**Background**

A toy brand that sells online wants a miniature radio-controlled submarine for baths, tubs and garden pools. Buyers are mostly parents choosing a gift. Boats come back when they leak, float crooked, or arrive broken after a rough parcel journey. The remote control (27 MHz) and the charging lead already exist.

**Goals**

- Goes ahead and astern, turns on the spot, dives and surfaces on command, to a depth of 0.5 m (IP68).
- Makes at least 0.1 m/s ahead, with 6 m of radio reach in air.
- At rest, only the tower shows and the boat lies level within 3 degrees. Without power it comes up by itself.
- The owner can correct a pull to one side by hand, without tools.
- Runs for 0.16 h on a rechargeable 3.7 V supply, at about 2 W.
- Recharges within 40 minutes.

**Constraints**

- Volume: 200,000 a year.
- At most 135 x 35 x 50 mm and 80 g.
- Fresh water, 10 to 40 °C.
- The charging lead ends in a red two-pin plug of 2.5 mm pitch. It may deliver 5 V or 4.2 V. A child may push it in with 50 N.
- The drive starts only in water and stops within 1 s of being lifted out. A finger that touches a moving part must not be hurt.
- Withstands 10 N from a finger on the middle of anything that stands out, 20 N sideways on the tower, 20 N on the stern when run astern into a wall, and a 50 N squeeze of the hull.
- Still works and stays dry after a fall of 0.85 m on nose, tail or tower.
- Every hull passes a leak test at 10 kPa before it ships.
- EN 71-1 and EN 62115 apply.

# The design

**Half a gram decides the boat**

A boat that shows only its tower weighs almost what it displaces, so the mass limit is also a volume limit. I choose a hull of 122 x 30 x 45 mm. It displaces about 63.5 g and must weigh 63.0 g. The reserve of 0.5 g is 4.9 mN, and that is all the drive must overcome to dive.

The other cases: 0.5 m of water is 4.9 kPa, half the leak test. A fall of 0.85 m stopped in 1 mm is 850 g, so the heavy pieces govern the drop.

**Getting down, and round**

1. **A vertical propeller dives the boat.** Fins lose: at 0.1 m/s the water's dynamic pressure is 5 Pa, so even 500 mm2 of fin gives 2.5 mN, half the need. A ballast tank needs a drive and a sliding seal, and a boat that fails with a full tank stays down. A 12 mm propeller with 0.31 W on its shaft (0.25 mN m at 12,000 rpm) could ideally push with 0.28 N, so a twentieth of that is enough.

2. **It stands in a duct through the hull, 55.2 mm from the nose.** The centre of buoyancy is 3 to 4 mm further forward. With the weight some 3 mm below the buoyancy, each 10 mN of thrust tilts the boat by about 1 degree. It stands there because the fore half is full of cell and board. The full 0.28 N would tilt the boat by about 30 degrees, so the controller has to limit the dive thrust; that limit isn't set yet.

3. **Two stern propellers, 14 mm apart, steer by unequal thrust.** A driven rudder of 84 mm2 would give 0.4 mN at that speed and nothing at rest, and needs a rod through the hull. Two propellers turn the boat on the spot.

**Keeping water out**

4. **The hull is an oval tube with a glued bow and tail.** Two half shells would need over 220 mm of seam, plus seams along the duct. Here two oval joints of about 89 mm each do it, with 2.5 mm of overlap and 0.05 mm for glue. Keys clock both ends. The price is that the cell can't be replaced. From February 2027 EU Regulation 2023/1542 wants at least a professional to be able to do it, so a bow joint that can be reopened has to be worked out.

5. **The dive motor sits in a dry pocket in the duct,** on two hollow struts. The forward one passes its plug. About 65 mm2 stays open for water beside the pocket and struts. Motor and propeller go in from opposite ends, so the grilles can't belong to the tube. They are moulded on two outer covers, with slots of 3.5 mm at most.

6. **All three motors are alike but for the length of their shafts:** coreless, 6 x 14 mm, direct drive. Each gives 0.25 mN m rated and 0.5 stalled. A silicone lip seal takes an estimated 0.03 greased and 0.15 stuck dry, so a dry seal still starts. The motor's own bushes carry the shaft, and its face shuts the seal into its gland. The loosest hub should hold 3 mN m.

**Floating level, 200,000 times**

7. **Two steel plates lie on the floor,** 12.9 and 9.6 g. Strip of 5 ±0.09 mm scatters their mass by ±0.4 g, nearly the whole reserve. So each closed boat is floated and trimmed with up to six keel weights (0.23 g each in water) and up to three in the skeg (0.11 g).

8. **The plates butt on ribs, not on glue.** In a fall the fore plate and the cell push with 140 N on two ribs of 1.1 x 5 mm: 13 MPa. The peak may be twice that, still below ABS's yield of about 40.

9. **Flooded spaces are vented at their highest points,** since trapped air would upset the trim. The tower is the opposite: one sealed chamber.

**A stern that meets walls and fingers**

10. **A guard frame carries a ring round each propeller,** 1.15 mm outside the blades. A spar ties its cross bar to the skeg. Were the spar alone to carry 10 N on that bar, its root would see 63.5 N mm / 8.5 mm3 = 7.5 MPa.

11. **An acetal trim rudder turns in the skeg,** held by an O-ring's friction. The guard's tongue forks round its waist, so it can't be pulled out.

**The nose, the plug and the current**

12. **The charging socket sits behind a silicone nose plug.** A brace takes the lead's 50 N from the socket's flange over about 11 mm2 (5 MPa), passes it to the tube, and spares the glue that seals the socket.

13. **A 110 mAh pouch cell feeds one board.** Three motors and the lamps take 0.55 A: 2.0 W. The charger accepts 3.75 to 6 V and gives 0.21 A, or 1.9 C, so the cell is a type rated for 3 C.

14. **Three stainless contacts sense water.** The controller stops the motors after 0.5 s dry. Either deck contact completes the circuit with the one under the skeg.

15. **Leads end in plugs keyed by their number of ways.** The cell's and the socket's both have three, but the cell's leads are too short to reach the other header. The two stern plugs, with four ways each, could be swapped; trying every command shows it. The stern leads have loops, so they can be plugged in with the board outside the tube. The dive motor's slack lies under the board's ground plane, away from the receiving wire.

**Making**

- Hull, decks, tower, keel, guard, holder, cap, socket plate and brace: injection-moulded ABS, with drafted flanks. The covers open sideways without slides. The tube, bow, tail, tower and guard need side cores.
- Propellers: moulded PP, bores gauged. Rudder: moulded acetal.
- Seals and nose plug: compression-moulded silicone.
- Ballast: blanked steel, zinc plated. Trim weights: blanked stainless. Contacts: headed stainless wire.
- Foam tape: die-cut. Board: FR4.
- Bought: motors, cell, lamps, socket, plugs and headers, terminals, O-ring, screw.

**Assembly**

1. Grease the seals and push them onto the motor shafts.
2. Tail: skeg contact, motors, holder, propellers, aft deck and its contact.
3. Bow: socket plate, lamps, socket, brace, fore deck and its contact.
4. Tube: dive motor from below, its propeller from above, pocket cap.
5. Aft ballast, tail, fore ballast with cell. Plug the aft leads into the board, slide it in, plug in the forward leads, try every command, glue on the bow, leak-test.
6. Tower onto deck, second leak test. Covers, deck with its tower, skeg weight, rudder, O-ring, guard, nose plug.
7. Screw on the keel, float the boat, adjust the weights, glue them.

Afterwards only the keel and the nose plug come off.

**Check against the brief**

- Size: met, 122 x 30 x 45 mm of 135 x 35 x 50.
- Mass: met, about 63 g of 80. The 71 g in the specification is more than this hull can float, so it can't be the mass of the boat alone.
- Level within 3 degrees, tower only: 1.5 degrees expected after trimming; to be tested.
- Rises without power: to be tested. Water at 40 °C is 0.6% lighter than at 20 °C, which takes 0.4 g of the 0.5 g reserve, less what the warm hull gains by expanding.
- Manoeuvres, 0.1 m/s, 0.5 m depth and IP68, 6 m reach: to be tested.
- Hand trim: to be tested. At 0.1 m/s the rudder gives only 0.4 mN.
- Supply and power: met, 3.7 V and 2.0 W.
- Running time: 110 / 550 = 0.20 h from a full cell, and 0.9 x 110 / 550 = 0.18 h after charging from a 4.2 V lead, which fills about nine tenths; to be tested. A cell of 90 mAh would give only 0.15 h from that lead. The 0.16 h takes 88 mAh of the 99, so 11 mAh are left for what the cell loses at 5 C and in water at 10 °C, which has to be measured.
- Recharge: 110 / 210 h is 31 minutes, which leaves 9 for the final taper; to be tested.
- Lead: both voltages accepted. The socket has the plug's 2.5 mm pitch, but its other sizes are estimates, to be corrected from a measured plug. Plug push: 5 MPa where the brace meets the socket's flange; the bending of its wall is to be tested.
- Stop out of water: the controller is set to 0.5 s; to be tested with a wet hull.
- Touching a propeller: stall torque is 0.1 N at a stern blade's tip. Hair could still wind round the stern shafts, or through a grille round the dive shaft; to be tested. So that the pull ends, the controller cuts any motor that draws over 0.25 A for 0.5 s, until the command is given again. A motor runs at 0.18 A and stalls at 0.36, or at 0.29 with the cell down to 3.0 V; a dry seal takes 0.11 A to start. The limit is to be tested, with hair and with dry seals.
- Finger loads: 7.5 MPa at the root of the guard's spar; its glue and the bow planes are to be tested. The rudder sees about 40 MPa with 10 N at mid-blade, under acetal's yield of about 65, but would bend if pushed at its lower edge (75 MPa); to bear that, its 2.2 mm stock must be thicker.
- Tower push, wall, squeeze, fall and parcel journey: to be tested.
- Leak test: a step in assembly, before the covers close. It doesn't cover the tower's chamber. So each tower is glued to its deck first, and the pair tested at 10 kPa before it goes on the boat; a pair that fails then takes no hull with it.
- EN 71-1, EN 62115: to be tested. The nose plug comes off and is a small part, so the boat needs the warning for children under three.
- Volume: moulded, stamped and bought pieces suit 200,000 a year. Trimming each boat by hand is the slow step; its time and the number of benches for some 3,850 boats a week have to be worked out.

design.py (build123d, millimetres) builds the pieces and their assembly, and ends with product, the parts list, where each made piece names the folder of its shop programs. Its other words: bodies: what moves as one, the first standing still; joins: how the copies of a body hold; joints: a tree, each at 0 in the pose drawn; holds_by: the pair that keeps a setting, or hand, or load; flexible: thin and springy; stops: copies that meet at the end of a range; cables: drawn only; order: each copy with the way it comes from, and how far; show: about six seconds of the product at work; yearly: how many are made in a year; spec: the ratings, loads, sizes and flows of such a product; drives: what moves each axis; balances: it walks, flies, swims or balances; tolerances: datums, sizes and fits that matter, by piece. Part 1 of 2:

FILE: design.py
"""Mini radio-controlled toy submarine: two stern propellers, a dive propeller in a duct, and a trim rudder.

The pieces of the hull share one datum: the nose, on the hull's axis, with x aft, -y to port and z up.
"""

import math
from functools import cache

from build123d import *


# ---- Hull lines
LENGTH, WIDTH, HEIGHT = 122, 30, 45
AXIS_Z = 19  # the hull's axis above the keel
HULL_Y, HULL_Z = WIDTH / 2, 16  # half axes of the oval middle body
NOSE_X, NOSE_R, BOW_X, BAND_X, TAIL_X, NACELLE_X, TIP_X = 2.3, 6.25, 22.5, 70.5, 72.5, 103.5, 111
SHAFT_Y, NACELLE_R, TIP_R = 7, 4.3, 1.4
BOW_ROWS = ((NOSE_X, NOSE_R, NOSE_R), (4, 7.9, 8.05), (7, 10.1, 10.4), (11, 12.2, 12.7), (15, 13.7, 14.4), (19, 14.6, 15.5), (BOW_X, HULL_Y, HULL_Z))  # x, half width, half height
TAIL_ROWS = (  # x, half width, half height, centre of each lobe, half height of the waist between the lobes
    (TAIL_X, HULL_Y, HULL_Z, 0, HULL_Z), (76.5, 14.65, 15.35, 0.4, 15.35), (81, 14.1, 14, 1.2, 14), (85.5, 13.35, 12.1, 2.4, 12.1), (89.5, 12.7, 10.1, 3.8, 10.1),
    (93.5, 12.2, 7.9, 5.2, 7.6), (97, 11.85, 6.2, 6.2, 5.2), (100.5, 11.55, 5, 6.7, 2.8), (NACELLE_X, SHAFT_Y + NACELLE_R, NACELLE_R, SHAFT_Y, 1))

# ---- Moulding
WALL, COVER_WALL, CAP_WALL, RIB = 1.2, 1.1, 1, 1
DRAFT, CORE_DRAFT, CROWN = 1.5, 0.6, 0.8  # CROWN: deck and keel fall by this from the middle plane
SHUT_OFF = 3  # the least lean of a window's edge on which the halves of a mould meet; the lower grille's underside falls by it
GAP, LEAD_IN = 0.05, 0.3  # glue gap and play between mouldings, on each side; chamfer on spigots and bores
PRESS = 0.04  # a hub's bore is so much under its plain shaft
HUB_LIMITS = (-0.04, 0.02)  # that bore is moulded on a ground pin and gauged to these limits, so that every hub grips
PLAY = 0.15  # across a seat or slot that takes a bought or stamped part

# ---- Engraved lines
LINE_W, LINE_D, LINE_TOP = 0.45, 0.2, 14.65  # LINE_TOP: where the covers' lines end, at the deck and the keel
BOW_RING, COVER_RINGS, TAIL_RINGS, DECK_LINES = 12, (29, 41.3, 56.5), (89.5, 97.8), (26, 27.7)
BROW = ((BOW_RING, 9.9), (8.4, 6.3), (5, 3.5))  # the curved line over each lamp, in plan; a cross line joins the two
BOW_HATCH, COVER_HATCHES, HATCH_L, HATCH_Z = (14.4, 8), (31.2, 39, 43.5, 66), 2.8, 13.75

# ---- Inner body
BODY_Y, BODY_Z = HULL_Y - COVER_WALL - GAP, HULL_Z - COVER_WALL - GAP
LAP, SPIGOT_IN, MOUTH_IN = 2.5, 1.4, 2.3  # the spigots' length; how far their outside and inside lie under the skin
FORE_END, AFT_END, RIB_BACK = BOW_X - LAP, TAIL_X + LAP, 1.5
DUCT_X, DUCT_R = 55.2, 6.7
KEY_W, KEY_L, KEY_Z = 2, 1.2, 13.6  # keys that clock bow and tail within 0.2 degrees; KEY_L: how far they enter the spigots
POCKET_R, STRUT_Z, STRUT_W, STRUT_H = 4.3, -7.9, 3.8, 6
LEADWAY_W, LEADWAY_H = 1.6, 3.8  # the slot in each strut; the forward one passes the dive motor's plug, 1 x 3.4
GROOVE_R = 5.3  # that slot runs down to the pocket's mouth as far out as this, so both leads lie 2 mm clear beside the can while it goes in
RAIL_Y, FLOOR_RIB_Y = 10.5, 5
LIP_Y, LIP_Z0, LIP_Z1 = 7, -5.6, -3.35  # the rebated rails that guide both ballast plates and hold them down
PEG_XS, PEG_D, PEG_L, BOSS_D = (28.5, 43), 1.6, 1.8, 3.6

# ---- Deck, tower, grilles and keel
DECK_Z, DECK_Y, DECK_FOOT, KEEL_Y = 18.2, 5, 15, 4.5  # DECK_FOOT: the height at which deck and keel have their widths
DECK_SEAM, GRILLE_HALF, AFT_DECK_X, KEEL_SEAM, KEEL_END, KEEL_END_R = 24.2, 7.5, 68.6, 47, 67, 2.5
RIDGES = ((DECK_Y, DECK_Z), (KEEL_Y, -AXIS_Z))  # half width and height of the deck and of the keel
FORE_DECK_SIDE = ((8.8, 12.5), (12, 14.7), (16, 16.8), (DECK_SEAM, DECK_Z))
FORE_DECK_PLAN = ((8.8, 1.4), (12.5, 3.4), (20, DECK_Y))
AFT_DECK_SIDE = ((87.6, 11.95), (82.5, 15.3), (77.5, 17.7), (73, DECK_Z))
AFT_DECK_PLAN = ((87.6, 2.8), (83.5, 4.2), (76, DECK_Y))
AFT_OVERHANG_Z = 15.5  # the aft deck's lower edge where it reaches over the band
FORE_HOLLOW_X, AFT_HOLLOW_X, BOW_RIB_X, TAIL_RIB_X, DECK_RIB_Z = 15, 81.5, 21, 73.6, 16.5
BOW_PLANE, BOW_PLANE_Z, BOW_PLANE_T = ((16.4, 4), (17.9, HULL_Y), (23.7, HULL_Y), (24.1, 4)), 15.2, (1.9, 1)  # thick at root and tip
PIP_X, PIP_L, PIP_W, PIP_Z = 14.2, 1.1, 2.6, 16.3  # the small cleat across the fore deck
DECK_NOTCH_Z, PLANE_NOTCH = 15.7, (15.7, 17.5, 3.3)  # the notch at the forward foot of the middle deck; that under each bow plane, from, to and its inner face
FOREFOOT_SIDE = ((11.3, -12.6), (15.4, -16.6), (20, -18.6), (DECK_SEAM, -AXIS_Z))
FOREFOOT_PLAN = ((11.3, 2), (15, 3.6), (22, KEEL_Y))
FOREFOOT_HOLLOW_X = 20.5
BAR_W, BAR_PITCH, BAR_BLEND, SLOT_R, SLOT_CORNER, KEEL_GRILLE_HALF = 1.6, 4.9, 1.8, 8.5, 0.4, 6.9
RIM_R, RIM_H = 10, 0.4  # the raised rim round the upper grille
SPINE_Y, SPINE_Z = 1.1, DECK_Z - COVER_WALL  # the rib that joins its bars along the top: half width and underside
ROOF_Z, VENT_W = DECK_Z - WALL, 2.4  # air leaves all lengths of the deck along their roof, through their end walls, into the upper grille
COVER_VENT_Y, AFT_GATE_Y = 3.1, 2  # the covers' vent from the aft deck is wider, and takes the vestige of that deck's gate
FLOOD_D, FLOOD_PITCH = 1.5, 11  # the keel floods through its floor and its weights, and its air leaves aft into the duct
NOTCH_PLAY = 0.2  # the covers pass sideways under the ends of deck and keel
PANEL_X0, PANEL_X1, PANEL_Z = 28, 42.5, -17
TOWER_X0, TOWER_X1, TOWER_Y, TOWER_EDGE_R, TOWER_CROWN = 29.7, 53.7, 3.4, 0.5, 0.2
TOWER_Z, TOWER_SPIGOT = HEIGHT - AXIS_Z, 1.2
TOWER_PANEL = ((TOWER_X0 - 1, 25.4), (34.6, 23.8), (34.6, 21.7), (TOWER_X0 - 1, 20))
TOWER_AFT_PANEL = ((TOWER_X1 + 1, 25.7), (51, 24.6), (51, 22.3), (TOWER_X1 + 1, 21.7))
TOWER_STEPS, TOWER_STEP = ((50.9, 21.2), (50.9, 19.5), (52.6, 21)), (1.1, 1.2)  # three small sunk plates under that panel
PORT_XS, PORT_Z, PORT_D, TOWER_HATCH = (35.6, 40.1, 47.2), 21, 0.9, (41.9, 20.3, 2.2)

# ---- Stern
PLANE_T, PLANE_ROOT, PLANE_X1, PLANE_Y, REBATE_X, EDGE_R = 1.7, ((96, 11.4), (97.5, 13)), 110.8, 14.5, 109.9, 0.35
SKEG_Y, SKEG_X0, SKEG_Z, HEEL_X0, HEEL_X1, HEEL_Z, HEEL_TOP = 2.1, 88, -10.2, 111.4, 114.3, -7.9, -5.4
SKEG_TAPER, HEEL_Y = (110.3, 112.2), 1.2  # the skeg thins to its heel, and so stays 0.7 inside the blades' tips wherever the shafts float
RING_X, RING_L, RING_R, RING_WALL = 112.6, 1.2, 7.3, 1.15
FRAME_T, SIDE_RAIL_W, CROSS_BAR_W, GUSSET = 1.5, 1.3, 2.7, 3.4
BEAD_W, BEAD_H = 0.6, 0.2  # the bead along each side rail
SPAR_TOP, SPAR_FOOT, POST_LEAN = 2.1, -2.6, 0.5  # the spar's root on the guard's stern post, which stands on the heel and leans with the skeg
TONGUE_X0, TONGUE_Y = 105.8, 2.8  # the guard's tongue lies on the tail between the nacelles
PAD_L, PAD_W, PAD_Z = 4.5, 1.9, 2.4
FORK_Y, FORK_X0, FORK_X1, FORK_LIP = PLANE_Y - SIDE_RAIL_W, 108.8, 111.4, 1
RUDDER_X, RUDDER_HALF, RUDDER_Z, RUDDER_T, RUDDER_GAP = 108.4, (5, 6.3), -18, 1.3, 0.35
RUDDER_MARK = (105.8, -15.2, 3.2, 0.1)  # the round ejector mark on its port face: x, z, diameter, depth
RUDDER_SWING = 145  # where its horn meets the skeg; a trim takes 30 at most
STOCK_D, WAIST_D, KNOB_L, EYE_D, EYE_L = 2.2, 1.5, 1.1, 2.35, 2.5  # the rudder's stock and its eye in the skeg
FRICTION_D, FRICTION_L, FRICTION_Z, RING_CORD = 3.2, 1.15, -0.4, 1  # gland for the O-ring 1.5 x 1 that lies in the stock's waist: 15% squeeze

# ---- Drives
MOTOR_D, MOTOR_L, SHAFT_D, SHAFT_EDGE, TAG_Y, TAG_L = 6, 14, 1, 0.15, 1.2, 0.6
STERN_SHAFT, DIVE_SHAFT = 10.5, 7.5  # how far the shafts stand out
MOTOR_X, DIVE_MOTOR_Z = 104.5, 5.5  # the motors' front faces
SEAT_D = MOTOR_D + GAP  # a motor's seat at its floor; one pin moulds it with the gland
HOLDER_X, HOLDER_Y, HOLDER_CUP, HOLDER_NOTCH = MOTOR_X - MOTOR_L, 11.1, 1, 3.8  # HOLDER_Y: the flats that take its gate
RIB_NOTCH = 1.6  # the holder's notches for the tail's two ribs
GLAND_D, GLAND_L, GREASE_D, GREASE_L, SHAFT_WAY_D = 4.2, 1.8, 2.4, 1.6, 1.45
SEAL_D, SEAL_L, SEAL_RIM, SEAL_WEB, LIP_D, LIP_T, LIP_ROOT_D = 4.5, 1.6, 0.75, 0.55, 0.8, 0.5, 1.7  # the gland squeezes the rim by 20% of its wall
CAP_SPIGOT, POCKET_FOOT = 1.4, -12.6
HUB_D, HUB_L, BLADES, BLADE_T, BLADE_W, PROP_PITCH, STERN_PROP_D, DIVE_PROP_D = 3, 4.2, 3, 0.9, 3.8, 9, 10, 12
GRIP, BLADE_Z = 3, 1.8  # how deep a shaft sits in a hub; the middle of the blades along the hub
PROP_X, DIVE_PROP_Z = MOTOR_X + STERN_SHAFT - GRIP, DIVE_MOTOR_Z + DIVE_SHAFT - GRIP

# ---- Ballast: the boat displaces 63.5 g and weighs 63, with its weight 3 under its buoyancy. It floats level, with 4.5 of the tower dry and both deck contacts over 2 deep;
# one of them stays wet up to 1.3 g of reserve. The plates' strip, 5 +-0.09, scatters by +-0.4 g: keel and skeg weights set draught and pitch again, within 1.5 degrees
BALLAST_W, BALLAST_T, BALLAST_Z, BALLAST_R = 16, 5, -9.9, 2.5
FORE_BALLAST_L, FORE_BALLAST_X1, AFT_BALLAST_L = 20.9, 43.95, 15.7
FORE_BALLAST_X0, AFT_BALLAST_X0, BALLAST_TOP = FORE_BALLAST_X1 - FORE_BALLAST_L, DUCT_X + DUCT_R + WALL + GAP, BALLAST_Z + BALLAST_T
STOP_Y, STOP_T, TAIL_STOP_Z = 2.5, 1.1, -6.5  # two ribs in the bow and two in the tail butt the plates' outer ends
KEEL_WEIGHT, KEEL_WEIGHT_R, KEEL_WEIGHTS = (15.5, 4.7, 0.5), 1, 3  # the keel has room for six; each takes 0.23 g off the reserve, 18 ahead of the buoyancy
KEEL_WEIGHT_X = DECK_SEAM + CAP_WALL + 0.4 + KEEL_WEIGHT[0] / 2
SKEG_WEIGHT, SKEG_WEIGHT_X, SKEG_ROOM = (7.5, *KEEL_WEIGHT[1:]), 102, 3  # each takes 0.11 g off the reserve, 50 behind the buoyancy, and lifts the bow 2 degrees
SKEG_SLOT = (SKEG_WEIGHT[0] + PLAY, SKEG_ROOM * SKEG_WEIGHT[2] + PLAY, SKEG_WEIGHT[1] + PLAY)  # in the skeg's underside
SKEG_VENT_X, SKEG_VENT_D = 104.6, 1.2  # its air leaves upward, between the nacelles
FLOOD_XS = [KEEL_WEIGHT_X + s * FLOOD_PITCH / 2 for s in (-1, 1)]
SCREW_X, SCREW_D, SCREW_L, SCREW_Z, SCREW_HEAD_D, SCREW_HEAD_H, PILOT_D = 44.1, 1.7, 6, -17.5, 3.2, 1.4, 1.35

# ---- Electrics
LAMP_X, LAMP_Y, LAMP_D, LAMP_FLANGE = 8.2, 7.8, 3, 3.8  # 3 mm LED; LAMP_X: the seat of its flange
PIN_XS, PIN_SEATS, PIN_PADS, PIN_HEAD_D, PIN_HEAD_H = (17, 76.6), (16.3, 17.1), (13.2, KEY_Z), 2.1, 0.6  # the water contacts in the two deck ends
STUD_X = 96  # the third, under the skeg
TRENCH_W, TRENCH_Z = 1.8, -6.6  # the trench in the tail's floor in which that one takes its terminal
PIN_D, PIN_L, PIN_HEAD_R, PIN_POINT, PIN_PAD_W = 1.2, 6, 0.3, 0.2, 3
TERMINAL_D, TERMINAL_L, TERMINAL_GRIP = 1.6, 3.6, 2  # the crimped socket that is pushed onto each contact
TINE_L, TINE_SLIT, TINE_SET = 2.6, 0.2, 0.04  # its four tines, and how far each is set into the pin
MOUTH_D, MOUTH_X, WELL_D, WELL_X, SOCKET_X = 7.8, 3.7, 9, 7, 5.3  # the charging well: its narrow mouth and where that ends, its floor, and the socket's mouth
SOCKET_PLATE_D, SOCKET_FLANGE_W, SOCKET_FLANGE_T = 10, 0.8, 1
BRACE_X, BRACE_TOP, BRACE_WEB = FORE_END - GAP, 2.2, ((12.5, 4), (FORE_END - WALL, 12.5))  # the socket's brace: its aft face, its upper edge, and the edge of its webs in plan
PLUG_NECK_D, PLUG_BEAD_D, PLUG_HOLLOW_D = 8.3, 8.8, 4.6  # the bead catches 0.5 behind the mouth
NAIL_W, NAIL_L, NAIL_Z = 5.5, 0.7, -4.9  # the slot under the plug's rim that takes a fingernail
SOCKET, SOCKET_MOUTH, SOCKET_PITCH, SOCKET_TAIL = (7, 4, 9), (6.2, 3, 7.4), 2.5, 1.2  # takes the lead's red two-pin plug of 2.5 mm pitch; sizes estimated
CELL, CELL_X, TAPE, TAPE_CORNER = (24, 18, 6), 33.5, (20, 13, 2), 1.5  # the tape lies between the rails' lips
BOARD_X0, BOARD_X1, BOARD_W, BOARD_T, BOARD_Z, BOARD_CORNER = 15.5, 45.5, 23, 1, 4, 1.5  # the cell has 0.9 to swell under it
HEADER_PITCH, HEADER_L, HEADER_H, HEADER_WALL, HEADER_BACK = 1.2, 4.3, 1.4, 0.4, 3  # JST ACH, 2 A
FORE_HEADER_X, FORE_HEADER_Y, AFT_HEADER_X, AFT_HEADER_Y = BOARD_X0 + HEADER_BACK, 7.7, BOARD_X1 - HEADER_BACK, 6.6
HEADERS = {  # ways, x, y, the way that its leads leave along x; the number of ways keys each kind of plug
    "BT1": (3, FORE_HEADER_X, FORE_HEADER_Y, -1), "J2": (5, FORE_HEADER_X, 0, -1), "J3": (3, FORE_HEADER_X, -FORE_HEADER_Y, -1),
    "J4": (4, AFT_HEADER_X, -AFT_HEADER_Y, 1), "J5": (2, AFT_HEADER_X, 0, 1), "J6": (4, AFT_HEADER_X, AFT_HEADER_Y, 1)}
ANTENNA_PAD, LEAD_D = (23, -9.2), 0.5
LOOP_X0, LOOP_X1, LOOP_Z, BIGHT_X, BIGHT_Y, BIGHT_Z, BOW_BIGHT_Z = 61.3, 73, -2.3, 33, 10.4, 1.5, -6  # the slack in the leads
NOSE_LOOP_X, TAIL_LOOP_X, OVER_BRACE_Z = 10.8, 87, 2.85

SIDES = (-1, 1)
FAR = 30  # reaches past the hull on every side
TOUCH = 0.02  # play of a part that lies on its seat
FROM_ZERO = (Align.CENTER, Align.CENTER, Align.MIN)


# ---------------------------------------------------------------- Shapes that several pieces are cut from
def slope(angle):
    return math.tan(math.radians(angle))


def across(x):
    return Plane.YZ.offset(x)


def level(z):
    return Plane.XY.offset(z)


def block(x0, x1, y0, y1, z0, z1):
    return Solid.make_box(abs(x1 - x0), abs(y1 - y0), abs(z1 - z0), Plane((min(x0, x1), min(y0, y1), min(z0, z1))))


def rod(start, end, d, end_d=None):
    """A cylinder from point to point, or a cone if its far end has another diameter."""
    way = Vector(end) - Vector(start)
    plane = Plane(start, z_dir=way)
    return Solid.make_cone(d / 2, end_d / 2, way.length, plane) if end_d else Solid.make_cylinder(d / 2, way.length, plane)


def bore(mouth, floor, d, floor_d=None):
    """A hole with a lead-in at its mouth."""
    way = (Vector(floor) - Vector(mouth)).normalized()
    lead = min(LEAD_IN, d / 6)
    return [rod(mouth, floor, d, floor_d), rod(mouth, Vector(mouth) + way * 1.5 * lead, d + 2 * lead, d - lead)]


def rib(x0, x1, y, z, w, h):
    """A rib along x, w by h at x0, that grows toward x1 by the core's draft."""
    grow = 2 * abs(x1 - x0) * slope(CORE_DRAFT)
    return Solid.make_loft([Wire.make_rect(w + g, h + g, Plane((x, y, z), x_dir=(0, 1, 0), z_dir=(1, 0, 0))) for x, g in ((x0, 0), (x1, grow))], ruled=True)


def channel_mouth(x, way, z, w, h):
    """The lead-in at the mouth of a channel, w by h, that runs that way along x."""
    return Solid.make_loft([Wire.make_rect(w + g, h + g, Plane((x + way * deep, 0, z), x_dir=(0, 1, 0), z_dir=(1, 0, 0))) for deep, g in ((0, 2 * LEAD_IN), (1.5 * LEAD_IN, -LEAD_IN))], ruled=True)


def guideway(mouth, seat, z, w, h):
    """The room for a part that slides along x from the mouth to its seat, where it is w by h."""
    grow = 2 * abs(seat - mouth) * slope(CORE_DRAFT)
    return [rib(seat, mouth, 0, z, w, h), channel_mouth(mouth, math.copysign(1, seat - mouth), z, w + grow, h + grow)]


def upright(x, z0, z1, length, w):
    """A block on the middle plane, length by w at z0, that grows toward z1 by the core's draft."""
    grow = 2 * abs(z1 - z0) * slope(CORE_DRAFT)
    return Solid.make_loft([Wire.make_rect(length + g, w + g, Plane((x, 0, z))) for z, g in ((z0, 0), (z1, grow))], ruled=True)


def outline(x, wide, high, lobe=0, waist=0, steps=10):
    """A section of the hull: an oval, or two lobes with a blended waist between them."""
    r = wide - lobe
    low = min(waist / high, 0.9999) * r if lobe else r
    blend = (lobe**2 + low**2 - r**2) / (2 * (r - low)) if lobe else 0
    lean = math.asin(lobe / (r + blend))
    quarter = []
    for k in range(steps + 1):
        run = k / steps * (blend * lean + r * (lean + math.pi / 2))
        if run < blend * lean:
            y, z = blend * math.sin(run / blend), low + blend * (1 - math.cos(run / blend))
        else:
            turn = (run - blend * lean) / r - lean
            y, z = lobe + r * math.sin(turn), r * math.cos(turn)
        quarter.append((y, z * high / r))
    half = [(y, -z) for y, z in quarter] + quarter[-2:0:-1]
    points = [Vector(x, side * y, side * z) for side in (1, -1) for y, z in half]
    return Wire(Edge.make_spline(points, periodic=True, parameters=list(range(len(points) + 1))))


@cache
def skin(rows, inset=0):
    """The bow or the tail lofted through its rows, or what lies an inset under that skin."""
    sections = []
    for k, (x, wide, high, *lobes) in enumerate(rows):
        a, b = rows[max(k - 1, 0)], rows[min(k + 1, len(rows) - 1)]
        less_y, less_z = (inset * math.hypot(1, (b[i] - a[i]) / (b[0] - a[0])) for i in (1, 2))
        sections.append(outline(x, wide - less_y, high - less_z, *((lobes[0], lobes[1] - less_z) if lobes else ())))
    return Solid.make_loft(sections)


def barrel(x0, x1, inset=0, end_inset=None):
    """The oval middle body from x0 to x1, an inset under the skin; it tapers if the inset at x1 differs."""
    with BuildPart() as body:
        with BuildSketch(across(x0)):
            Ellipse(HULL_Y - inset, HULL_Z - inset)
        if end_inset is None:
            extrude(amount=x1 - x0)
        else:
            with BuildSketch(across(x1)):
                Ellipse(HULL_Y - end_inset, HULL_Z - end_inset)
            loft(ruled=True)
    return body.part


def ring_line(x, y0=-FAR, y1=FAR):
    return block(x - LINE_W / 2, x + LINE_W / 2, y0, y1, -FAR, FAR)


def fairing(side, plan, x_end, inset=0):
    """A deck end or the forefoot: its side view and its plan both run from the tip to a square end, and its flanks are drafted."""
    way, up = math.copysign(1, x_end - side[0][0]), math.copysign(1, side[0][1])
    root, top, tip = up * 8, side[-1][1], side[0][0]
    with BuildPart() as body:
        with BuildSketch(mode=Mode.PRIVATE) as side_view:
            with BuildLine():
                crest = [(x, z - up * inset * 1.2) for x, z in side]
                Spline(crest, tangents=[Vector(crest[1]) - Vector(crest[0]) + (0, up * 0.2), (way, 0)])
                Polyline(crest[-1], (x_end + 2 * way, crest[-1][1]), (x_end + 2 * way, root), (tip, root), crest[0])
            make_face()
        flanks = []
        for z in (root - up, top + up):
            less = inset + (abs(z) - DECK_FOOT) * slope(DRAFT)
            with BuildLine(level(z)) as edge:
                for s in SIDES:
                    points = [(x + (way * 0.2 if x == tip else 0), s * (y - less)) for x, y in plan]
                    Spline(points, tangents=[Vector(points[1]) - Vector(points[0]) + (0, s * 0.5), (way, 0)])
                    Line(points[-1], (x_end, points[-1][1]))
                for x, y in (points[0], (x_end, points[-1][1])):
                    Line((x, y), (x, -y))
            flanks.append(Wire(edge.edges()))
        extrude(Plane.XZ * side_view.sketch, amount=FAR, both=True)
        add(Solid.make_loft(flanks, ruled=True), mode=Mode.INTERSECT)
    return body.part


def ridge(x0, x1, half, top, inset=0, blend=0, crown=0):
    """A straight length of deck or keel with drafted flanks; a blend sweeps their feet into the hull."""
    up = math.copysign(1, top)
    flank = lambda z: half - inset - (z - DECK_FOOT) * slope(DRAFT)
    crest, root = abs(top) - inset, 11
    eaves = crest - flank(crest) * slope(crown)
    with BuildPart() as body:
        with BuildSketch(across(x0)) as section:
            with BuildLine():
                if blend:
                    foot = HULL_Z * math.sqrt(1 - ((half + blend) / HULL_Y) ** 2) - 2 * GAP
                    knee = foot + 1.7 * blend
                    Polyline((0, up * crest), (flank(eaves), up * eaves), (flank(knee), up * knee))
                    TangentArc((flank(knee), up * knee), (half + blend, up * foot), tangent=(slope(DRAFT), -up))
                    Polyline((half + blend, up * foot), (half + blend, up * root), (0, up * root))
                else:
                    Polyline((0, up * crest), (flank(eaves), up * eaves), (flank(root), up * root), (0, up * root))
                mirror(about=Plane.YZ)
            make_face()
            if crown:
                chamfer([v for v in section.vertices() if abs(abs(v.Y) - eaves) < TOUCH], LINE_D)
        extrude(amount=x1 - x0)
    return body.part


def frame_line(points, w=LINE_W):
    """A closed engraved line that runs just inside these corners."""
    with BuildSketch() as line:
        Polygon(*points, align=None)
        offset(amount=-w, kind=Kind.INTERSECTION, mode=Mode.SUBTRACT)
    return line.sketch


def corners(x, y, w, h):
    return (x - w / 2, y - h / 2), (x + w / 2, y - h / 2), (x + w / 2, y + h / 2), (x - w / 2, y + h / 2)


def lens(inset=0, tip=TOWER_EDGE_R):
    """The tower's plan: two arcs that meet in rounded edges."""
    half, w = (TOWER_X1 - TOWER_X0) / 2 - TOWER_EDGE_R, TOWER_Y - TOWER_EDGE_R
    centre = (half**2 - w**2) / (2 * w)
    with BuildSketch() as plan:
        for s in SIDES:
            with Locations(Pos((TOWER_X0 + TOWER_X1) / 2, s * centre) * Rot(Z=90 * s)):
                Circle(centre + TOWER_Y - inset, mode=Mode.ADD if s < 0 else Mode.INTERSECT)
        fillet([plan.vertices().sort_by(Axis.X)[k] for k in (0, -1)], tip)
    return plan.sketch


def tower_chamber(inset):
    """The part of the tower's plan that lies over the deck, an inset inside it."""
    with BuildSketch() as plan:
        add(lens(inset))
        split(bisect_by=across(DUCT_X - GRILLE_HALF - inset), keep=Keep.BOTTOM)
    return plan.sketch


def seal_seat(start, way):
    """From a motor's front face at start: the seal's gland with its lead-in, then the mouth of the shaft's way."""
    at = lambda depth: Vector(start) + Vector(way) * depth
    return [*bore(at(0), at(GLAND_L), GLAND_D), rod(at(GLAND_L), at(GLAND_L + GREASE_L), GREASE_D, SHAFT_WAY_D)]


def hull_key(k):
    """The key under the roof of the bow or the tail, with a lead-in at its nose."""
    way, end = -SIDES[k], (FORE_END, AFT_END)[k]
    with BuildPart() as key:
        add(block(PIN_XS[k], end + way * KEY_L, -KEY_W / 2, KEY_W / 2, KEY_Z, HULL_Z - SPIGOT_IN + 2 * GAP))
        chamfer(key.edges().filter_by(Axis.Z).group_by(Axis.X)[-1 if way > 0 else 0], LEAD_IN)
    return key.part


def keyway(k):
    """The notch for that key in the inner body's spigot."""
    way, end = -SIDES[k], (FORE_END, AFT_END)[k]
    return block(end - way, end + way * (KEY_L + 2 * GAP), -KEY_W / 2 - GAP, KEY_W / 2 + GAP, KEY_Z - RIB / 2, HULL_Z - RIB)


def strut(x0, x1, w, h, corner):
    """A bar along x at the struts' height, drafted up and down from its middle."""
    with BuildPart() as bar:
        with BuildSketch(across(x0)) as section:
            Polygon(*[(s * (w / 2 - abs(z) * slope(CROWN)), STRUT_Z + s * z) for s in SIDES for z in (-h / 2, 0, h / 2)], align=None)
            rows = section.vertices().group_by(Axis.Y)
            fillet(rows[0] + rows[-1], corner)
        extrude(amount=x1 - x0)
    return bar.part


def grille_rim(gap=0):
    """The hull, raised within the upper grille's rim."""
    with BuildPart() as rim:
        add(barrel(BOW_X, BAND_X, -RIM_H - gap))
        add(rod((DUCT_X, 0, 0), (DUCT_X, 0, FAR), 2 * (RIM_R + gap)), mode=Mode.INTERSECT)
    return rim.part


def pin_pad(k):
    """The flat under the roof through which a water contact comes in."""
    way = SIDES[k]
    return block(PIN_XS[k] - way * PIN_PAD_W / 2, PIN_XS[k] + way * PIN_PAD_W, -PIN_PAD_W / 2, PIN_PAD_W / 2, PIN_PADS[k], FAR)


def stop_ribs(x0, x1, top):
    """Two ribs that stand on the floor of the bow or the tail, and butt a ballast plate at x0."""
    return [rib(x0, x1, s * STOP_Y, top - HULL_Z / 2, STOP_T, HULL_Z) for s in SIDES]


def deck_vent(x0, x1):
    return block(x0, x1, -VENT_W / 2, VENT_W / 2, 0, ROOF_Z)


def deck_rib(x):
    """Two lugs that square a deck end on the hull."""
    lugs = ridge(x - RIB / 2, x + RIB / 2, DECK_Y - CAP_WALL - 2 * GAP, DECK_RIB_Z).cut(block(x - RIB, x + RIB, -RIB, RIB, 0, FAR))
    return list(lugs.solids())


# ---------------------------------------------------------------- Hull
def motor_bore():
    """The dive motor's seat, open below."""
    return rod((DUCT_X, 0, POCKET_FOOT), (DUCT_X, 0, DIVE_MOTOR_Z), SEAT_D + 2 * (DIVE_MOTOR_Z - POCKET_FOOT) * slope(CORE_DRAFT), SEAT_D)


def pocket_mouth():
    """The lead-in of that seat."""
    d = motor_bore().bounding_box().size.X
    return bore((DUCT_X, 0, POCKET_FOOT), (DUCT_X, 0, DIVE_MOTOR_Z), d)[1]


def lead_groove():
    """The groove beside that seat, from its mouth up to the slot in the forward strut."""
    return upright(DUCT_X - GROOVE_R / 2, STRUT_Z + LEADWAY_H / 2 - 2 * GAP, POCKET_FOOT, GROOVE_R, LEADWAY_W - 0.2)


def make_inner_body():
    """The sealed middle of the boat: an oval tube, crossed by the duct with the dive motor's pocket."""
    wall_y = HULL_Y - WALL
    gland_top = DIVE_MOTOR_Z + GLAND_L
    pocket_top = gland_top + GREASE_L
    pilot_top = SCREW_Z + SCREW_L + 0.5
    with BuildPart() as body:
        add(barrel(BOW_X, TAIL_X, HULL_Y - BODY_Y))
        # the band that shows between covers and tail; its forward face is drafted
        with BuildPart() as band:
            add(barrel(BAND_X, TAIL_X))
            chamfer(band.edges().filter_by(GeomType.ELLIPSE), LINE_D)
            with BuildSketch(Plane.XZ):
                Polygon(*diamond(BAND_X, LENGTH, FAR), align=None)
            extrude(amount=FAR, both=True, mode=Mode.INTERSECT)
        for x, way in ((FORE_END, 1), (AFT_END, -1)):
            add(barrel(x + way * LEAD_IN, x + way * LAP, SPIGOT_IN))
            add(barrel(x, x + way * LEAD_IN, SPIGOT_IN + LEAD_IN, SPIGOT_IN))
        # bosses for the deck's pegs and the keel's screw
        add([rod((x, 0, BODY_Z - CAP_WALL), (x, 0, ROOF_Z), BOSS_D) for x in PEG_XS])
        add(rod((SCREW_X, 0, SCREW_Z + CAP_WALL), (SCREW_X, 0, CAP_WALL - BODY_Z), BOSS_D))
        # the dry room, drawn from both ends
        with BuildPart(mode=Mode.SUBTRACT):
            middle = MOUTH_IN + (DUCT_X - FORE_END) * slope(CORE_DRAFT)
            add([barrel(x, DUCT_X, MOUTH_IN, middle) for x in (FORE_END, AFT_END)])
            add(rod((DUCT_X, 0, -FAR), (DUCT_X, 0, FAR), 2 * (DUCT_R + WALL)), mode=Mode.SUBTRACT)
            add(rib(SCREW_X - BOSS_D / 2, DUCT_X, 0, pilot_top + RIB - BOSS_D, BOSS_D, 2 * BOSS_D - 0.2), mode=Mode.SUBTRACT)
            # each ballast plate slides in on two ribs, under the lips of two rails, up to two stops that the duct backs
            for mouth, seat, way in ((FORE_END, FORE_BALLAST_X1, 1), (AFT_END, AFT_BALLAST_X0, -1)):
                rise = (abs(seat - mouth) - RIB_BACK) * slope(CORE_DRAFT)
                with BuildPart(mode=Mode.SUBTRACT):
                    add([rib(mouth, DUCT_X, s * (LIP_Y + wall_y) / 2, (LIP_Z0 + LIP_Z1) / 2, wall_y - LIP_Y, LIP_Z1 - LIP_Z0) for s in SIDES])
                    add(guideway(mouth, seat, BALLAST_Z + BALLAST_T / 2, BALLAST_W + 2 * PLAY, BALLAST_T + 2 * PLAY), mode=Mode.SUBTRACT)
                for s in SIDES:
                    add(rib(mouth + way * RIB_BACK, DUCT_X, s * FLOOR_RIB_Y, BALLAST_Z - rise - BALLAST_T / 2, RIB, BALLAST_T), mode=Mode.SUBTRACT)
                    add(rib(seat, DUCT_X, s * FLOOR_RIB_Y, BALLAST_Z + RIB, RIB + 2 * rise, BALLAST_T + RIB), mode=Mode.SUBTRACT)
            for s in SIDES:
                # slotted rails for the board
                slot = BOARD_T + PLAY
                mouth = slot + 2 * (BOARD_X1 - FORE_END - RIB_BACK) * slope(CORE_DRAFT)
                with BuildPart(mode=Mode.SUBTRACT):
                    add(rib(FORE_END + RIB_BACK, DUCT_X, s * (RAIL_Y + wall_y + 1) / 2, BOARD_Z + BOARD_T / 2, wall_y + 1 - RAIL_Y, mouth + 2 * RIB))
                    add(rib(BOARD_X1, FORE_END, s * RAIL_Y, BOARD_Z + BOARD_T / 2, HULL_Y, slot), mode=Mode.SUBTRACT)
        # the duct, less the pocket and its two hollow struts
        with BuildPart(mode=Mode.SUBTRACT):
            for z in (-HULL_Z, HULL_Z):
                add(rod((DUCT_X, 0, STRUT_Z), (DUCT_X, 0, z), 2 * DUCT_R, 2 * (DUCT_R + abs(z - STRUT_Z) * slope(CORE_DRAFT))))
            with BuildSketch(Plane.XZ):
                shoulder = POCKET_R - (DIVE_MOTOR_Z - STRUT_Z) * slope(CORE_DRAFT)
                pocket = ((0, POCKET_FOOT), (POCKET_R - GAP, POCKET_FOOT), (POCKET_R, STRUT_Z), (shoulder, DIVE_MOTOR_Z + GAP), (GLAND_D / 2 + WALL, gland_top + RIB / 2), (SHAFT_WAY_D / 2 + WALL, pocket_top), (0, pocket_top))
                Polygon(*[(DUCT_X + r, z) for r, z in pocket], align=None)
            revolve(axis=Axis((DUCT_X, 0, 0), (0, 0, 1)), mode=Mode.SUBTRACT)
            add(strut(DUCT_X - HULL_Y, DUCT_X + HULL_Y, STRUT_W, STRUT_H, STRUT_W / 2.5), mode=Mode.SUBTRACT)
            # the forward strut reaches down to the pocket's mouth, round the leads' groove
            with BuildSketch(across(DUCT_X - HULL_Y)):
                Polygon(*[(s * (STRUT_W / 2 - (STRUT_Z - z) * slope(CROWN)), z) for s in SIDES for z in (POCKET_FOOT, STRUT_Z)[::s]], align=None)
            extrude(amount=HULL_Y, dir=(1, 0, 0), mode=Mode.SUBTRACT)
        add([motor_bore(), lead_groove(), pocket_mouth()], mode=Mode.SUBTRACT)
        add(rib(DUCT_X - GROOVE_R + LEAD_IN, DUCT_X - DUCT_R - 2 * WALL, 0, STRUT_Z, LEADWAY_W, LEADWAY_H), mode=Mode.SUBTRACT)
        add(rib(DUCT_X, DUCT_X + DUCT_R + 2 * WALL, 0, STRUT_Z, LEADWAY_W - 0.2, LEADWAY_H - 0.2), mode=Mode.SUBTRACT)
        add(seal_seat((DUCT_X, 0, DIVE_MOTOR_Z), (0, 0, 1)), mode=Mode.SUBTRACT)
        add([keyway(0), keyway(1)], mode=Mode.SUBTRACT)
        for x in PEG_XS:
            add(bore((x, 0, ROOF_Z), (x, 0, ROOF_Z - PEG_L - LEAD_IN), PEG_D + PLAY), mode=Mode.SUBTRACT)
        add(bore((SCREW_X, 0, SCREW_Z + CAP_WALL), (SCREW_X, 0, pilot_top), PILOT_D), mode=Mode.SUBTRACT)
    return body.part


def make_bow():
    """Bow with the forefoot of the keel, two lamp bores, the charging well and the fore ballast's stops."""
    stops = stop_ribs(FORE_BALLAST_X0 - GAP, 0, BALLAST_TOP)
    with BuildPart() as bow:
        add(skin(BOW_ROWS))
        with BuildPart(mode=Mode.SUBTRACT):
            add(ring_line(BOW_RING))
            with BuildSketch():
                for s in SIDES:
                    with BuildLine():
                        ThreePointArc(*[(x, s * y) for x, y in BROW])
                    trace(line_width=LINE_W)
                with Locations((BROW[-1][0], 0)):
                    Rectangle(LINE_W, 2 * BROW[-1][1] + LINE_W)
                for s in SIDES:
                    add(frame_line(corners(BOW_HATCH[0], s * BOW_HATCH[1], HATCH_L - LINE_W, 1.7), LINE_W - 0.1))
            extrude(amount=FAR)
            add(skin(BOW_ROWS, LINE_D), mode=Mode.SUBTRACT)
        with BuildPart():
            add(fairing(FOREFOOT_SIDE, FOREFOOT_PLAN, DECK_SEAM))
            add(barrel(BOW_X, DECK_SEAM, -GAP), mode=Mode.SUBTRACT)
        add(deck_rib(BOW_RIB_X))
        # the forefoot is cored from aft
        with BuildPart(mode=Mode.SUBTRACT):
            add(rib(FOREFOOT_HOLLOW_X, DECK_SEAM, 0, -HULL_Z, 2 * (KEEL_Y - WALL - LEAD_IN), 3.2))
            add(barrel(FOREFOOT_HOLLOW_X, DECK_SEAM, -GAP), mode=Mode.SUBTRACT)
        # the dry room, with a bar across the nose that seats the lamps and the socket
        with BuildPart(mode=Mode.SUBTRACT):
            add(skin(BOW_ROWS, WALL))
            add(block(NOSE_X + NAIL_L + WALL, FORE_END, -FAR, FAR, -FAR, FAR), mode=Mode.INTERSECT)
            add(rib(LAMP_X, 0, 0, 0, 2 * HULL_Y, SOCKET[1] + 2 * WALL), mode=Mode.SUBTRACT)
            add(rod((0, 0, 0), (LAMP_X, 0, 0), SOCKET_PLATE_D + 2 * RIB + 0.2, SOCKET_PLATE_D + 2 * RIB), mode=Mode.SUBTRACT)
            add([pin_pad(0), *stops], mode=Mode.SUBTRACT)
        add(barrel(FORE_END, BOW_X, SPIGOT_IN - GAP), mode=Mode.SUBTRACT)
        add([hull_key(0), *[stop & block(FORE_END, LENGTH, -FAR, FAR, BALLAST_Z - RIB, 0) for stop in stops]])
        # the well widens behind its mouth, and the socket's plate shuts it from inside
        add(bore((NOSE_X, 0, 0), (MOUTH_X, 0, 0), MOUTH_D), mode=Mode.SUBTRACT)
        add(rod((MOUTH_X, 0, 0), (WELL_X, 0, 0), WELL_D, WELL_D + 2 * GAP), mode=Mode.SUBTRACT)
        add(rod((WELL_X, 0, 0), (LAMP_X, 0, 0), SOCKET_PLATE_D), mode=Mode.SUBTRACT)
        add(block(0, NOSE_X + NAIL_L, -NAIL_W / 2, NAIL_W / 2, NAIL_Z, -FAR), mode=Mode.SUBTRACT)
        for s in SIDES:
            add(rod((LAMP_X, s * LAMP_Y, 0), (NOSE_X, s * LAMP_Y, 0), LAMP_D + 3 * GAP, LAMP_D + 0.03), mode=Mode.SUBTRACT)
            add(rod((LAMP_X, s * LAMP_Y, 0), (LAMP_X + 2, s * LAMP_Y, 0), LAMP_FLANGE + 0.2), mode=Mode.SUBTRACT)
        add(rod((PIN_XS[0], 0, PIN_PADS[0]), (PIN_XS[0], 0, FAR), PIN_D + PLAY), mode=Mode.SUBTRACT)
    return bow.part


def make_socket_plate():
    """The floor of the charging well, with a window for the socket."""
    with BuildPart() as floor:
        Cylinder(SOCKET_PLATE_D / 2 - GAP, LAMP_X - WELL_X, align=FROM_ZERO)
        chamfer(floor.edges().filter_by(GeomType.CIRCLE).sort_by(Axis.Z)[0], LINE_D)
        Box(SOCKET[0] + PLAY, SOCKET[1] + PLAY, FAR, mode=Mode.SUBTRACT)
    return floor.part


def make_socket_brace():
    """A wall between the socket's pins and the cell. Its trough bears on the socket's flange, and its ends on the inner body, so that no glue takes the plug's push."""
    front, face = LAMP_X + SOCKET_FLANGE_T + TOUCH, BRACE_X - WALL
    draft = (face - front) * slope(CORE_DRAFT)
    half, floor = (SOCKET[0] + PLAY) / 2 + draft + RIB, -(SOCKET[1] + PLAY) / 2 - draft - RIB
    with BuildPart() as brace:
        add(skin(BOW_ROWS, WALL + GAP))
        add(block(face, BRACE_X, -FAR, FAR, BALLAST_TOP + 2 * GAP, BRACE_TOP), mode=Mode.INTERSECT)
        with BuildPart():
            top = BRACE_TOP - draft
            add(rib(front, face, 0, (floor + top) / 2, 2 * half, top - floor))
            with BuildPart():
                with BuildSketch():
                    Polygon(*[(x, -y) for x, y in BRACE_WEB], *BRACE_WEB[::-1], align=None)
                extrude(amount=-FAR)
                add(rib(front, face, 0, floor + RIB / 2, 2 * HULL_Y, RIB), mode=Mode.INTERSECT)
            add(guideway(front, face, SOCKET[1] / 2, SOCKET[0] + PLAY, 2 * SOCKET[1] + PLAY)[0], mode=Mode.SUBTRACT)
    return brace.part


def skeg_plan(z):
    """The skeg seen from above at that height: it is drafted from the hull's axis down."""
    less = abs(min(z, 0)) * slope(CORE_DRAFT)
    end = HEEL_Y - (LENGTH - SKEG_TAPER[1]) * slope(CORE_DRAFT)
    side = ((SKEG_X0, SKEG_Y - less), (SKEG_TAPER[0], SKEG_Y - less), (SKEG_TAPER[1], HEEL_Y - less), (LENGTH, end - less))
    return Wire.make_polygon([(x, -y, z) for x, y in side] + [(x, y, z) for x, y in side[::-1]])


def heel(gap=0):
    """The rounded aft corner of the skeg, or the rudder's edge a gap behind it."""
    return (HEEL_X0 + gap / 2, SKEG_Z - gap), (HEEL_X1 - 1.2 + gap, SKEG_Z + 0.7 - gap), (HEEL_X1 + gap, HEEL_Z - gap)


def tail_stops():
    return stop_ribs(AFT_BALLAST_X0 + AFT_BALLAST_L + GAP, STUD_X, TAIL_STOP_Z)


def skeg_vent():
    return rod((SKEG_VENT_X, 0, SKEG_Z + SKEG_SLOT[2]), (SKEG_VENT_X, 0, NACELLE_R), SKEG_VENT_D, SKEG_VENT_D + 0.2)

def make_tail_cone():
    """Tail cone that parts into two nacelles, with the stern planes, the skeg and the aft ballast's stops."""
    with BuildPart() as tail:
        add(skin(TAIL_ROWS))
        with BuildPart(mode=Mode.SUBTRACT):
            add([ring_line(x) for x in TAIL_RINGS])
            add(skin(TAIL_ROWS, LINE_D), mode=Mode.SUBTRACT)
        # the nacelles' end cones are moulded on, with a groove for their seam
        for s in SIDES:
            with BuildSketch(Plane.XY.shift_origin((0, s * SHAFT_Y, 0))):
                with BuildLine():
                    neck, start = NACELLE_R - LINE_D - 0.1, NACELLE_X + LINE_W
                    Polyline((TIP_X, TIP_R), (TIP_X, 0), (NACELLE_X - 1, 0), (NACELLE_X - 1, neck), (start, neck), (start, NACELLE_R - 0.1))
                    TangentArc((start, NACELLE_R - 0.1), (TIP_X, TIP_R), tangent=(1, -0.22))
                make_face()
            revolve(axis=Axis((0, s * SHAFT_Y, 0), (1, 0, 0)))
        with BuildPart() as planes:
            with BuildSketch():
                edge = (*PLANE_ROOT, (REBATE_X, PLANE_Y), (REBATE_X, FORK_Y - GAP), (PLANE_X1, FORK_Y - GAP))
                Polygon(*[(x, -y) for x, y in edge], *edge[::-1], align=None)
            extrude(amount=PLANE_T / 2, both=True)
            fillet([e for e in planes.edges() if abs(e.center().Y) > PLANE_ROOT[0][1] and e.center().X < FORK_X0 and abs(e.center().Z) > EDGE_R], EDGE_R)
        with BuildPart():
            with BuildSketch(Plane.XZ):
                with BuildLine():
                    ThreePointArc(*heel())
                    Polyline(heel()[-1], (HEEL_X1, HEEL_TOP), (RING_X - GAP, HEEL_TOP), (RING_X - GAP - POST_LEAN, PLANE_T / 2), (SKEG_X0, PLANE_T / 2), (SKEG_X0, SKEG_Z), heel()[0])
                make_face()
            extrude(amount=SKEG_Y, both=True)
            add(Solid.make_loft([skeg_plan(z) for z in (SKEG_Z, 0, PLANE_T)], ruled=True), mode=Mode.INTERSECT)
        add(deck_rib(TAIL_RIB_X))
        # the dry room
        with BuildPart(mode=Mode.SUBTRACT):
            add(skin(TAIL_ROWS[:-1], WALL))
            split(bisect_by=across(AFT_END), keep=Keep.TOP)
            add([pin_pad(1), *tail_stops()], mode=Mode.SUBTRACT)
            add(rib(STUD_X + TRENCH_W / 2, SKEG_X0, 0, TRENCH_Z / 2, TRENCH_W, -TRENCH_Z))
        add(barrel(TAIL_X, AFT_END, SPIGOT_IN - GAP), mode=Mode.SUBTRACT)
        add(hull_key(1))
        # each nacelle seats a motor, whose face shuts the seal into its gland; the way beyond is packed with grease
        for s in SIDES:
            at, mouth = lambda x: (x, s * SHAFT_Y, 0), TAIL_ROWS[-2][0] - GAP
            add(bore(at(mouth), at(MOTOR_X), SEAT_D + 2 * (MOTOR_X - mouth) * slope(CORE_DRAFT), SEAT_D), mode=Mode.SUBTRACT)
            add(seal_seat(at(MOTOR_X), (1, 0, 0)), mode=Mode.SUBTRACT)
            add(rod(at(MOTOR_X + GLAND_L + GREASE_L), at(TIP_X), SHAFT_WAY_D), mode=Mode.SUBTRACT)
        add(rod((PIN_XS[1], 0, PIN_PADS[1]), (PIN_XS[1], 0, FAR), PIN_D + PLAY), mode=Mode.SUBTRACT)
        add(bore((STUD_X, 0, SKEG_Z), (STUD_X, 0, TRENCH_Z), PIN_D + PLAY), mode=Mode.SUBTRACT)
        add([upright(SKEG_WEIGHT_X, SKEG_Z + SKEG_SLOT[2], SKEG_Z, *SKEG_SLOT[:2]), skeg_vent()], mode=Mode.SUBTRACT)
        add(bore((RUDDER_X, 0, SKEG_Z), (RUDDER_X, 0, SKEG_Z + EYE_L), EYE_D), mode=Mode.SUBTRACT)
        add(rod((RUDDER_X, 0, SKEG_Z + EYE_L), (RUDDER_X, 0, PLANE_T / 2), EYE_D, EYE_D + 0.18), mode=Mode.SUBTRACT)
        add(bore((RUDDER_X, 0, PLANE_T / 2), (RUDDER_X, 0, FRICTION_Z), FRICTION_D), mode=Mode.SUBTRACT)
    return tail.part


def diamond(x0, x1, half):
    """A plan from x0 to x1 and half to each side, that is longest on the middle plane: the covers' draft."""
    less = half * slope(CORE_DRAFT)
    return (x0, 0), (x0 + less, -half), (x1 - less, -half), (x1, 0), (x1 - less, half), (x0 + less, half)


def slot_spans(half):
    """From where to where the four slots beside the three bars of a grille reach."""
    bars = [k * BAR_PITCH + s * BAR_W / 2 for k in (-1, 0, 1) for s in SIDES]
    edges = [DUCT_X + x for x in (-half, *bars, half)]
    return zip(edges[::2], edges[1::2])


def grille_slots(half):
    """Those slots in plan."""
    with BuildSketch() as slots:
        for x0, x1 in slot_spans(half):
            Polygon(*diamond(x0, x1, HULL_Y), align=None)
        with Locations((DUCT_X, 0)):
            Circle(SLOT_R, mode=Mode.INTERSECT)
        fillet([v for v in slots.vertices() if abs(v.Y) > 1], SLOT_CORNER)
    return slots.sketch


def cover_notch(x0, x1, half, top):
    """Where the end of a deck or of the keel reaches over the covers."""
    with BuildPart() as notch:
        with BuildSketch():
            Polygon(*diamond(x0, x1, half + NOTCH_PLAY), align=None)
        extrude(amount=2 * top)
    return notch.part


def cover_notches():
    forward = [cover_notch(0, DECK_SEAM + 3 * GAP, half, top) for half, top in RIDGES]
    return [*forward, cover_notch(AFT_DECK_X - 3 * GAP, LENGTH, DECK_Y, DECK_Z)]


def cover_channels():
    """The gaps between the covers' ribs, above and below, and the vents from the keel and the aft deck to the grilles."""
    deck_y, keel_y = (half - CAP_WALL - GAP - RIB for half, _ in RIDGES)
    gaps = [block(0, DUCT_X - GRILLE_HALF + 0.5, -deck_y, deck_y, 0, 2 * DECK_Z), block(0, KEEL_SEAM + 2 * GAP, -keel_y, keel_y, 0, -2 * AXIS_Z)]
    return [*gaps, block(KEEL_SEAM, DUCT_X - KEEL_GRILLE_HALF + 0.5, -keel_y, keel_y, 0, -HULL_Z), drafted(AFT_DECK_X - 2 * WALL, AFT_DECK_X, 0, ROOF_Z, COVER_VENT_Y)]


def grille_bars(x0, x1):
    """A bar of the upper grille and one of the lower, from x0 to x1."""
    return [ridge(x0, x1, half, top, blend=BAR_BLEND, crown=crown) for (half, top), crown in zip(RIDGES, (CROWN, SHUT_OFF))]


def over_step():
    """What lies over the step on the sides of the upper bars, which falls outward from the spine's underside."""
    with BuildPart() as room:
        with BuildSketch(across(-FAR)):
            step = [(y, SPINE_Z - (abs(y) - SPINE_Y) * slope(SHUT_OFF)) for y in (-HULL_Y, 0, HULL_Y)]
            Polygon(*step, (HULL_Y, FAR), (-HULL_Y, FAR), align=None)
        extrude(amount=FAR + LENGTH)
    return room.part


def drafted(x0, x1, z0, z1, half, corner=0):
    """A block across the middle plane that narrows toward both sides; a corner rounds its lower aft edge."""
    with BuildPart() as body:
        with BuildSketch(Plane.XZ) as face:
            Polygon(*corners((x0 + x1) / 2, (z0 + z1) / 2, abs(x1 - x0), abs(z1 - z0)), align=None)
            if corner:
                fillet(face.vertices().group_by(Axis.Y)[0].sort_by(Axis.X)[-1], corner)
        extrude(amount=half, both=True, taper=CROWN)
    return body.part


@cache
def make_starboard_cover():
    """Half of the sleeve round the inner body, with half of each grille and the ribs that deck and keel grip."""
    bars, stock = BAR_PITCH + BAR_W, 0.2  # the slots trim this stock off the bars and the blocks beside them
    with BuildPart() as cover:
        add(barrel(BOW_X + 2 * GAP, BAND_X - 2 * GAP))
        chamfer(cover.edges().filter_by(GeomType.ELLIPSE).sort_by(Axis.X)[0], LINE_D)
        with BuildPart(mode=Mode.SUBTRACT):
            with BuildSketch(Plane.XZ):
                with Locations([(x, 0) for x in COVER_RINGS]):
                    Rectangle(LINE_W, 2 * LINE_TOP)
                for x in COVER_HATCHES:
                    add(frame_line(corners(x, HATCH_Z, HATCH_L, 1.1), LINE_W * 2 / 3))
            extrude(amount=-FAR)
            add(barrel(BOW_X, BAND_X, LINE_D), mode=Mode.SUBTRACT)
        with BuildPart():
            add(grille_rim())
            add(ring_line(COVER_RINGS[-1], SLOT_R - RIB).cut(barrel(BOW_X, BAND_X, LINE_D - RIM_H)), mode=Mode.SUBTRACT)
        # the bars, and the short lengths of deck and keel beside them
        with Locations([(DUCT_X + k * BAR_PITCH, 0, 0) for k in (-1, 0, 1)]):
            add(grille_bars(-BAR_W / 2 - stock, BAR_W / 2 + stock))
        add(ridge(DUCT_X + GRILLE_HALF - stock, AFT_DECK_X, DECK_Y, DECK_Z, crown=CROWN))
        add(ridge(KEEL_SEAM + 2 * GAP, DUCT_X - KEEL_GRILLE_HALF + stock, KEEL_Y, -AXIS_Z, crown=SHUT_OFF))
        with BuildPart():
            add(ridge(DUCT_X + KEEL_GRILLE_HALF - stock, KEEL_END + 1, KEEL_Y, -AXIS_Z, crown=SHUT_OFF))
            add(drafted(DUCT_X, KEEL_END, -AXIS_Z - 2 * GAP, 0, DECK_Y, KEEL_END_R), mode=Mode.INTERSECT)
        # ribs under the deck and in the keel, and the panel that shows through the keel
        rib_x0 = DECK_SEAM + CAP_WALL + 3 * GAP
        add(ridge(rib_x0, KEEL_SEAM - CAP_WALL, DECK_Y, ROOF_Z + CAP_WALL, CAP_WALL + GAP))
        add(ridge(rib_x0, PANEL_X1 - 2 * GAP, KEEL_Y, -AXIS_Z, CAP_WALL + GAP))
        add(ridge(PANEL_X0 + 2 * GAP, PANEL_X1 - 2 * GAP, KEEL_Y - 2 * GAP, PANEL_Z + 3 * GAP))
        # hollows and openings
        add(barrel(BOW_X, BAND_X, COVER_WALL), mode=Mode.SUBTRACT)
        add([*cover_channels(), *cover_notches()], mode=Mode.SUBTRACT)
        add([ridge(DUCT_X - bars, DUCT_X + bars, half, top, BAR_W, crown=CROWN) for half, top in RIDGES], mode=Mode.SUBTRACT)
        # the short lengths of deck and keel behind the grilles are open toward them
        with BuildPart(mode=Mode.SUBTRACT):
            add(drafted(DUCT_X + GRILLE_HALF - 0.5, AFT_DECK_X - WALL, 0, DECK_Z - COVER_WALL, DECK_Y - WALL))
            add(over_step(), mode=Mode.SUBTRACT)
        add(drafted(DUCT_X + KEEL_GRILLE_HALF - 0.5, KEEL_END - WALL, COVER_WALL - AXIS_Z, 0, KEEL_Y - WALL, KEEL_END_R - COVER_WALL), mode=Mode.SUBTRACT)
        extrude(grille_slots(GRILLE_HALF), amount=FAR, dir=(0, 0, 1), mode=Mode.SUBTRACT)
        extrude(grille_slots(KEEL_GRILLE_HALF), amount=FAR, dir=(0, 0, -1), mode=Mode.SUBTRACT)
        # the spine; over the step, the slots beside it and the deck's aft end are drafted outward
        with BuildPart():
            add(ridge(DUCT_X - GRILLE_HALF + 2 * GAP, DUCT_X + GRILLE_HALF + stock, DECK_Y, DECK_Z, crown=CROWN))
            add(block(0, LENGTH, -SPINE_Y, SPINE_Y, SPINE_Z, FAR), mode=Mode.INTERSECT)
        with BuildPart(mode=Mode.SUBTRACT):
            with BuildSketch(level(HULL_Z)):
                more = GAP + DECK_Y * slope(CORE_DRAFT)
                for x0, x1, y in (*[(*span, SPINE_Y) for span in slot_spans(GRILLE_HALF)], (AFT_DECK_X - 3 * GAP, BAND_X, 0)):
                    Polygon((x1 + GAP, -y), (x0 - GAP, -y), (x0 - more, -SPINE_Y - DECK_Y), (x1 + more, -SPINE_Y - DECK_Y), align=None)
            extrude(amount=DECK_Y)
            add(over_step(), mode=Mode.INTERSECT)
        split(bisect_by=Plane.XZ, keep=Keep.BOTTOM)
    return cover.part


def make_port_cover():
    with BuildPart() as cover:
        add(make_starboard_cover())
        mirror(about=Plane.XZ, mode=Mode.REPLACE)
    return cover.part


def deck_end(k, side, plan, x_end, hollow_x, rows, overhang_z):
    """A hollow end of the deck that lies on the bow or the tail. A closed boss seals the water contact that locates it, so that no wet seam reaches the contact."""
    way, x = math.copysign(1, x_end - hollow_x), PIN_XS[k]
    seam = rows[-1 if way > 0 else 0][0]
    with BuildPart() as deck:
        add(fairing(side, plan, x_end))
        chamfer([e for e in deck.edges() if e.bounding_box().min.Z > abs(side[0][1]) - RIB and e.bounding_box().size.X > RIB], LINE_D)
        with BuildPart(mode=Mode.SUBTRACT):
            add(fairing(side, plan, x_end - way * CAP_WALL, CAP_WALL))
            add(block(hollow_x, x_end, -FAR, FAR, 0, FAR), mode=Mode.INTERSECT)
            add(rod((x, 0, 0), (x, 0, FAR), PIN_HEAD_D + 2 * CAP_WALL + 0.2), mode=Mode.SUBTRACT)
        add(skin(rows), mode=Mode.SUBTRACT)
        add([block(seam, x_end, -FAR, FAR, 0, overhang_z), deck_vent(x_end - way * CAP_WALL, x_end)], mode=Mode.SUBTRACT)
        add([rod((x, 0, 0), (x, 0, FAR), PIN_D + PLAY), rod((x, 0, PIN_SEATS[k]), (x, 0, FAR), PIN_HEAD_D + 0.3)], mode=Mode.SUBTRACT)
    return deck.part


def deck_line(x, side, plan, x_end):
    """A ring line of the hull, carried over a deck end."""
    return ring_line(x).cut(fairing(side, plan, x_end, LINE_D - GAP))


def make_fore_deck():
    with BuildPart() as deck:
        add(deck_end(0, FORE_DECK_SIDE, FORE_DECK_PLAN, DECK_SEAM, FORE_HOLLOW_X, BOW_ROWS, BOW_PLANE_Z))
        add(deck_line(BOW_RING, FORE_DECK_SIDE, FORE_DECK_PLAN, DECK_SEAM), mode=Mode.SUBTRACT)
        add([block(*PLANE_NOTCH[:2], s * PLANE_NOTCH[2], s * FAR, 0, BOW_PLANE_Z) for s in SIDES], mode=Mode.SUBTRACT)
        with BuildSketch(level(PIP_Z - WALL)):
            with Locations((PIP_X, 0)):
                RectangleRounded(PIP_L, PIP_W, LEAD_IN)
        extrude(amount=WALL, taper=2 * DRAFT)
        with BuildPart() as wings:
            with BuildSketch(level(BOW_PLANE_Z)) as planes:
                for s in SIDES:
                    Polygon(*[(x, s * y) for x, y in BOW_PLANE][::-s], align=None)
                fillet([v for v in planes.vertices() if abs(v.Y) > DECK_Y], 0.5)
            extrude(amount=BOW_PLANE_T[0])
            with BuildSketch(across(0)):
                roof = [(y, BOW_PLANE_Z + t) for (_, y), t in zip(BOW_PLANE, BOW_PLANE_T)]
                Polygon((HULL_Y, 0), *roof[::-1], *[(-y, z) for y, z in roof], (-HULL_Y, 0), align=None)
            extrude(amount=FAR, mode=Mode.INTERSECT)
            fillet([e for e in wings.edges() if e.bounding_box().min.Z > BOW_PLANE_Z + GAP and abs(e.center().Y) > DECK_Y], EDGE_R)
            add(fairing(FORE_DECK_SIDE, FORE_DECK_PLAN, DECK_SEAM, CAP_WALL / 2), mode=Mode.SUBTRACT)
    return deck.part


def make_aft_deck():
    with BuildPart() as deck:
        add(deck_end(1, AFT_DECK_SIDE, AFT_DECK_PLAN, AFT_DECK_X, AFT_HOLLOW_X, TAIL_ROWS, AFT_OVERHANG_Z))
        add(barrel(AFT_DECK_X, TAIL_X, -GAP), mode=Mode.SUBTRACT)
        add(deck_line(TAIL_X + LINE_W, AFT_DECK_SIDE, AFT_DECK_PLAN, AFT_DECK_X), mode=Mode.SUBTRACT)
    return deck.part
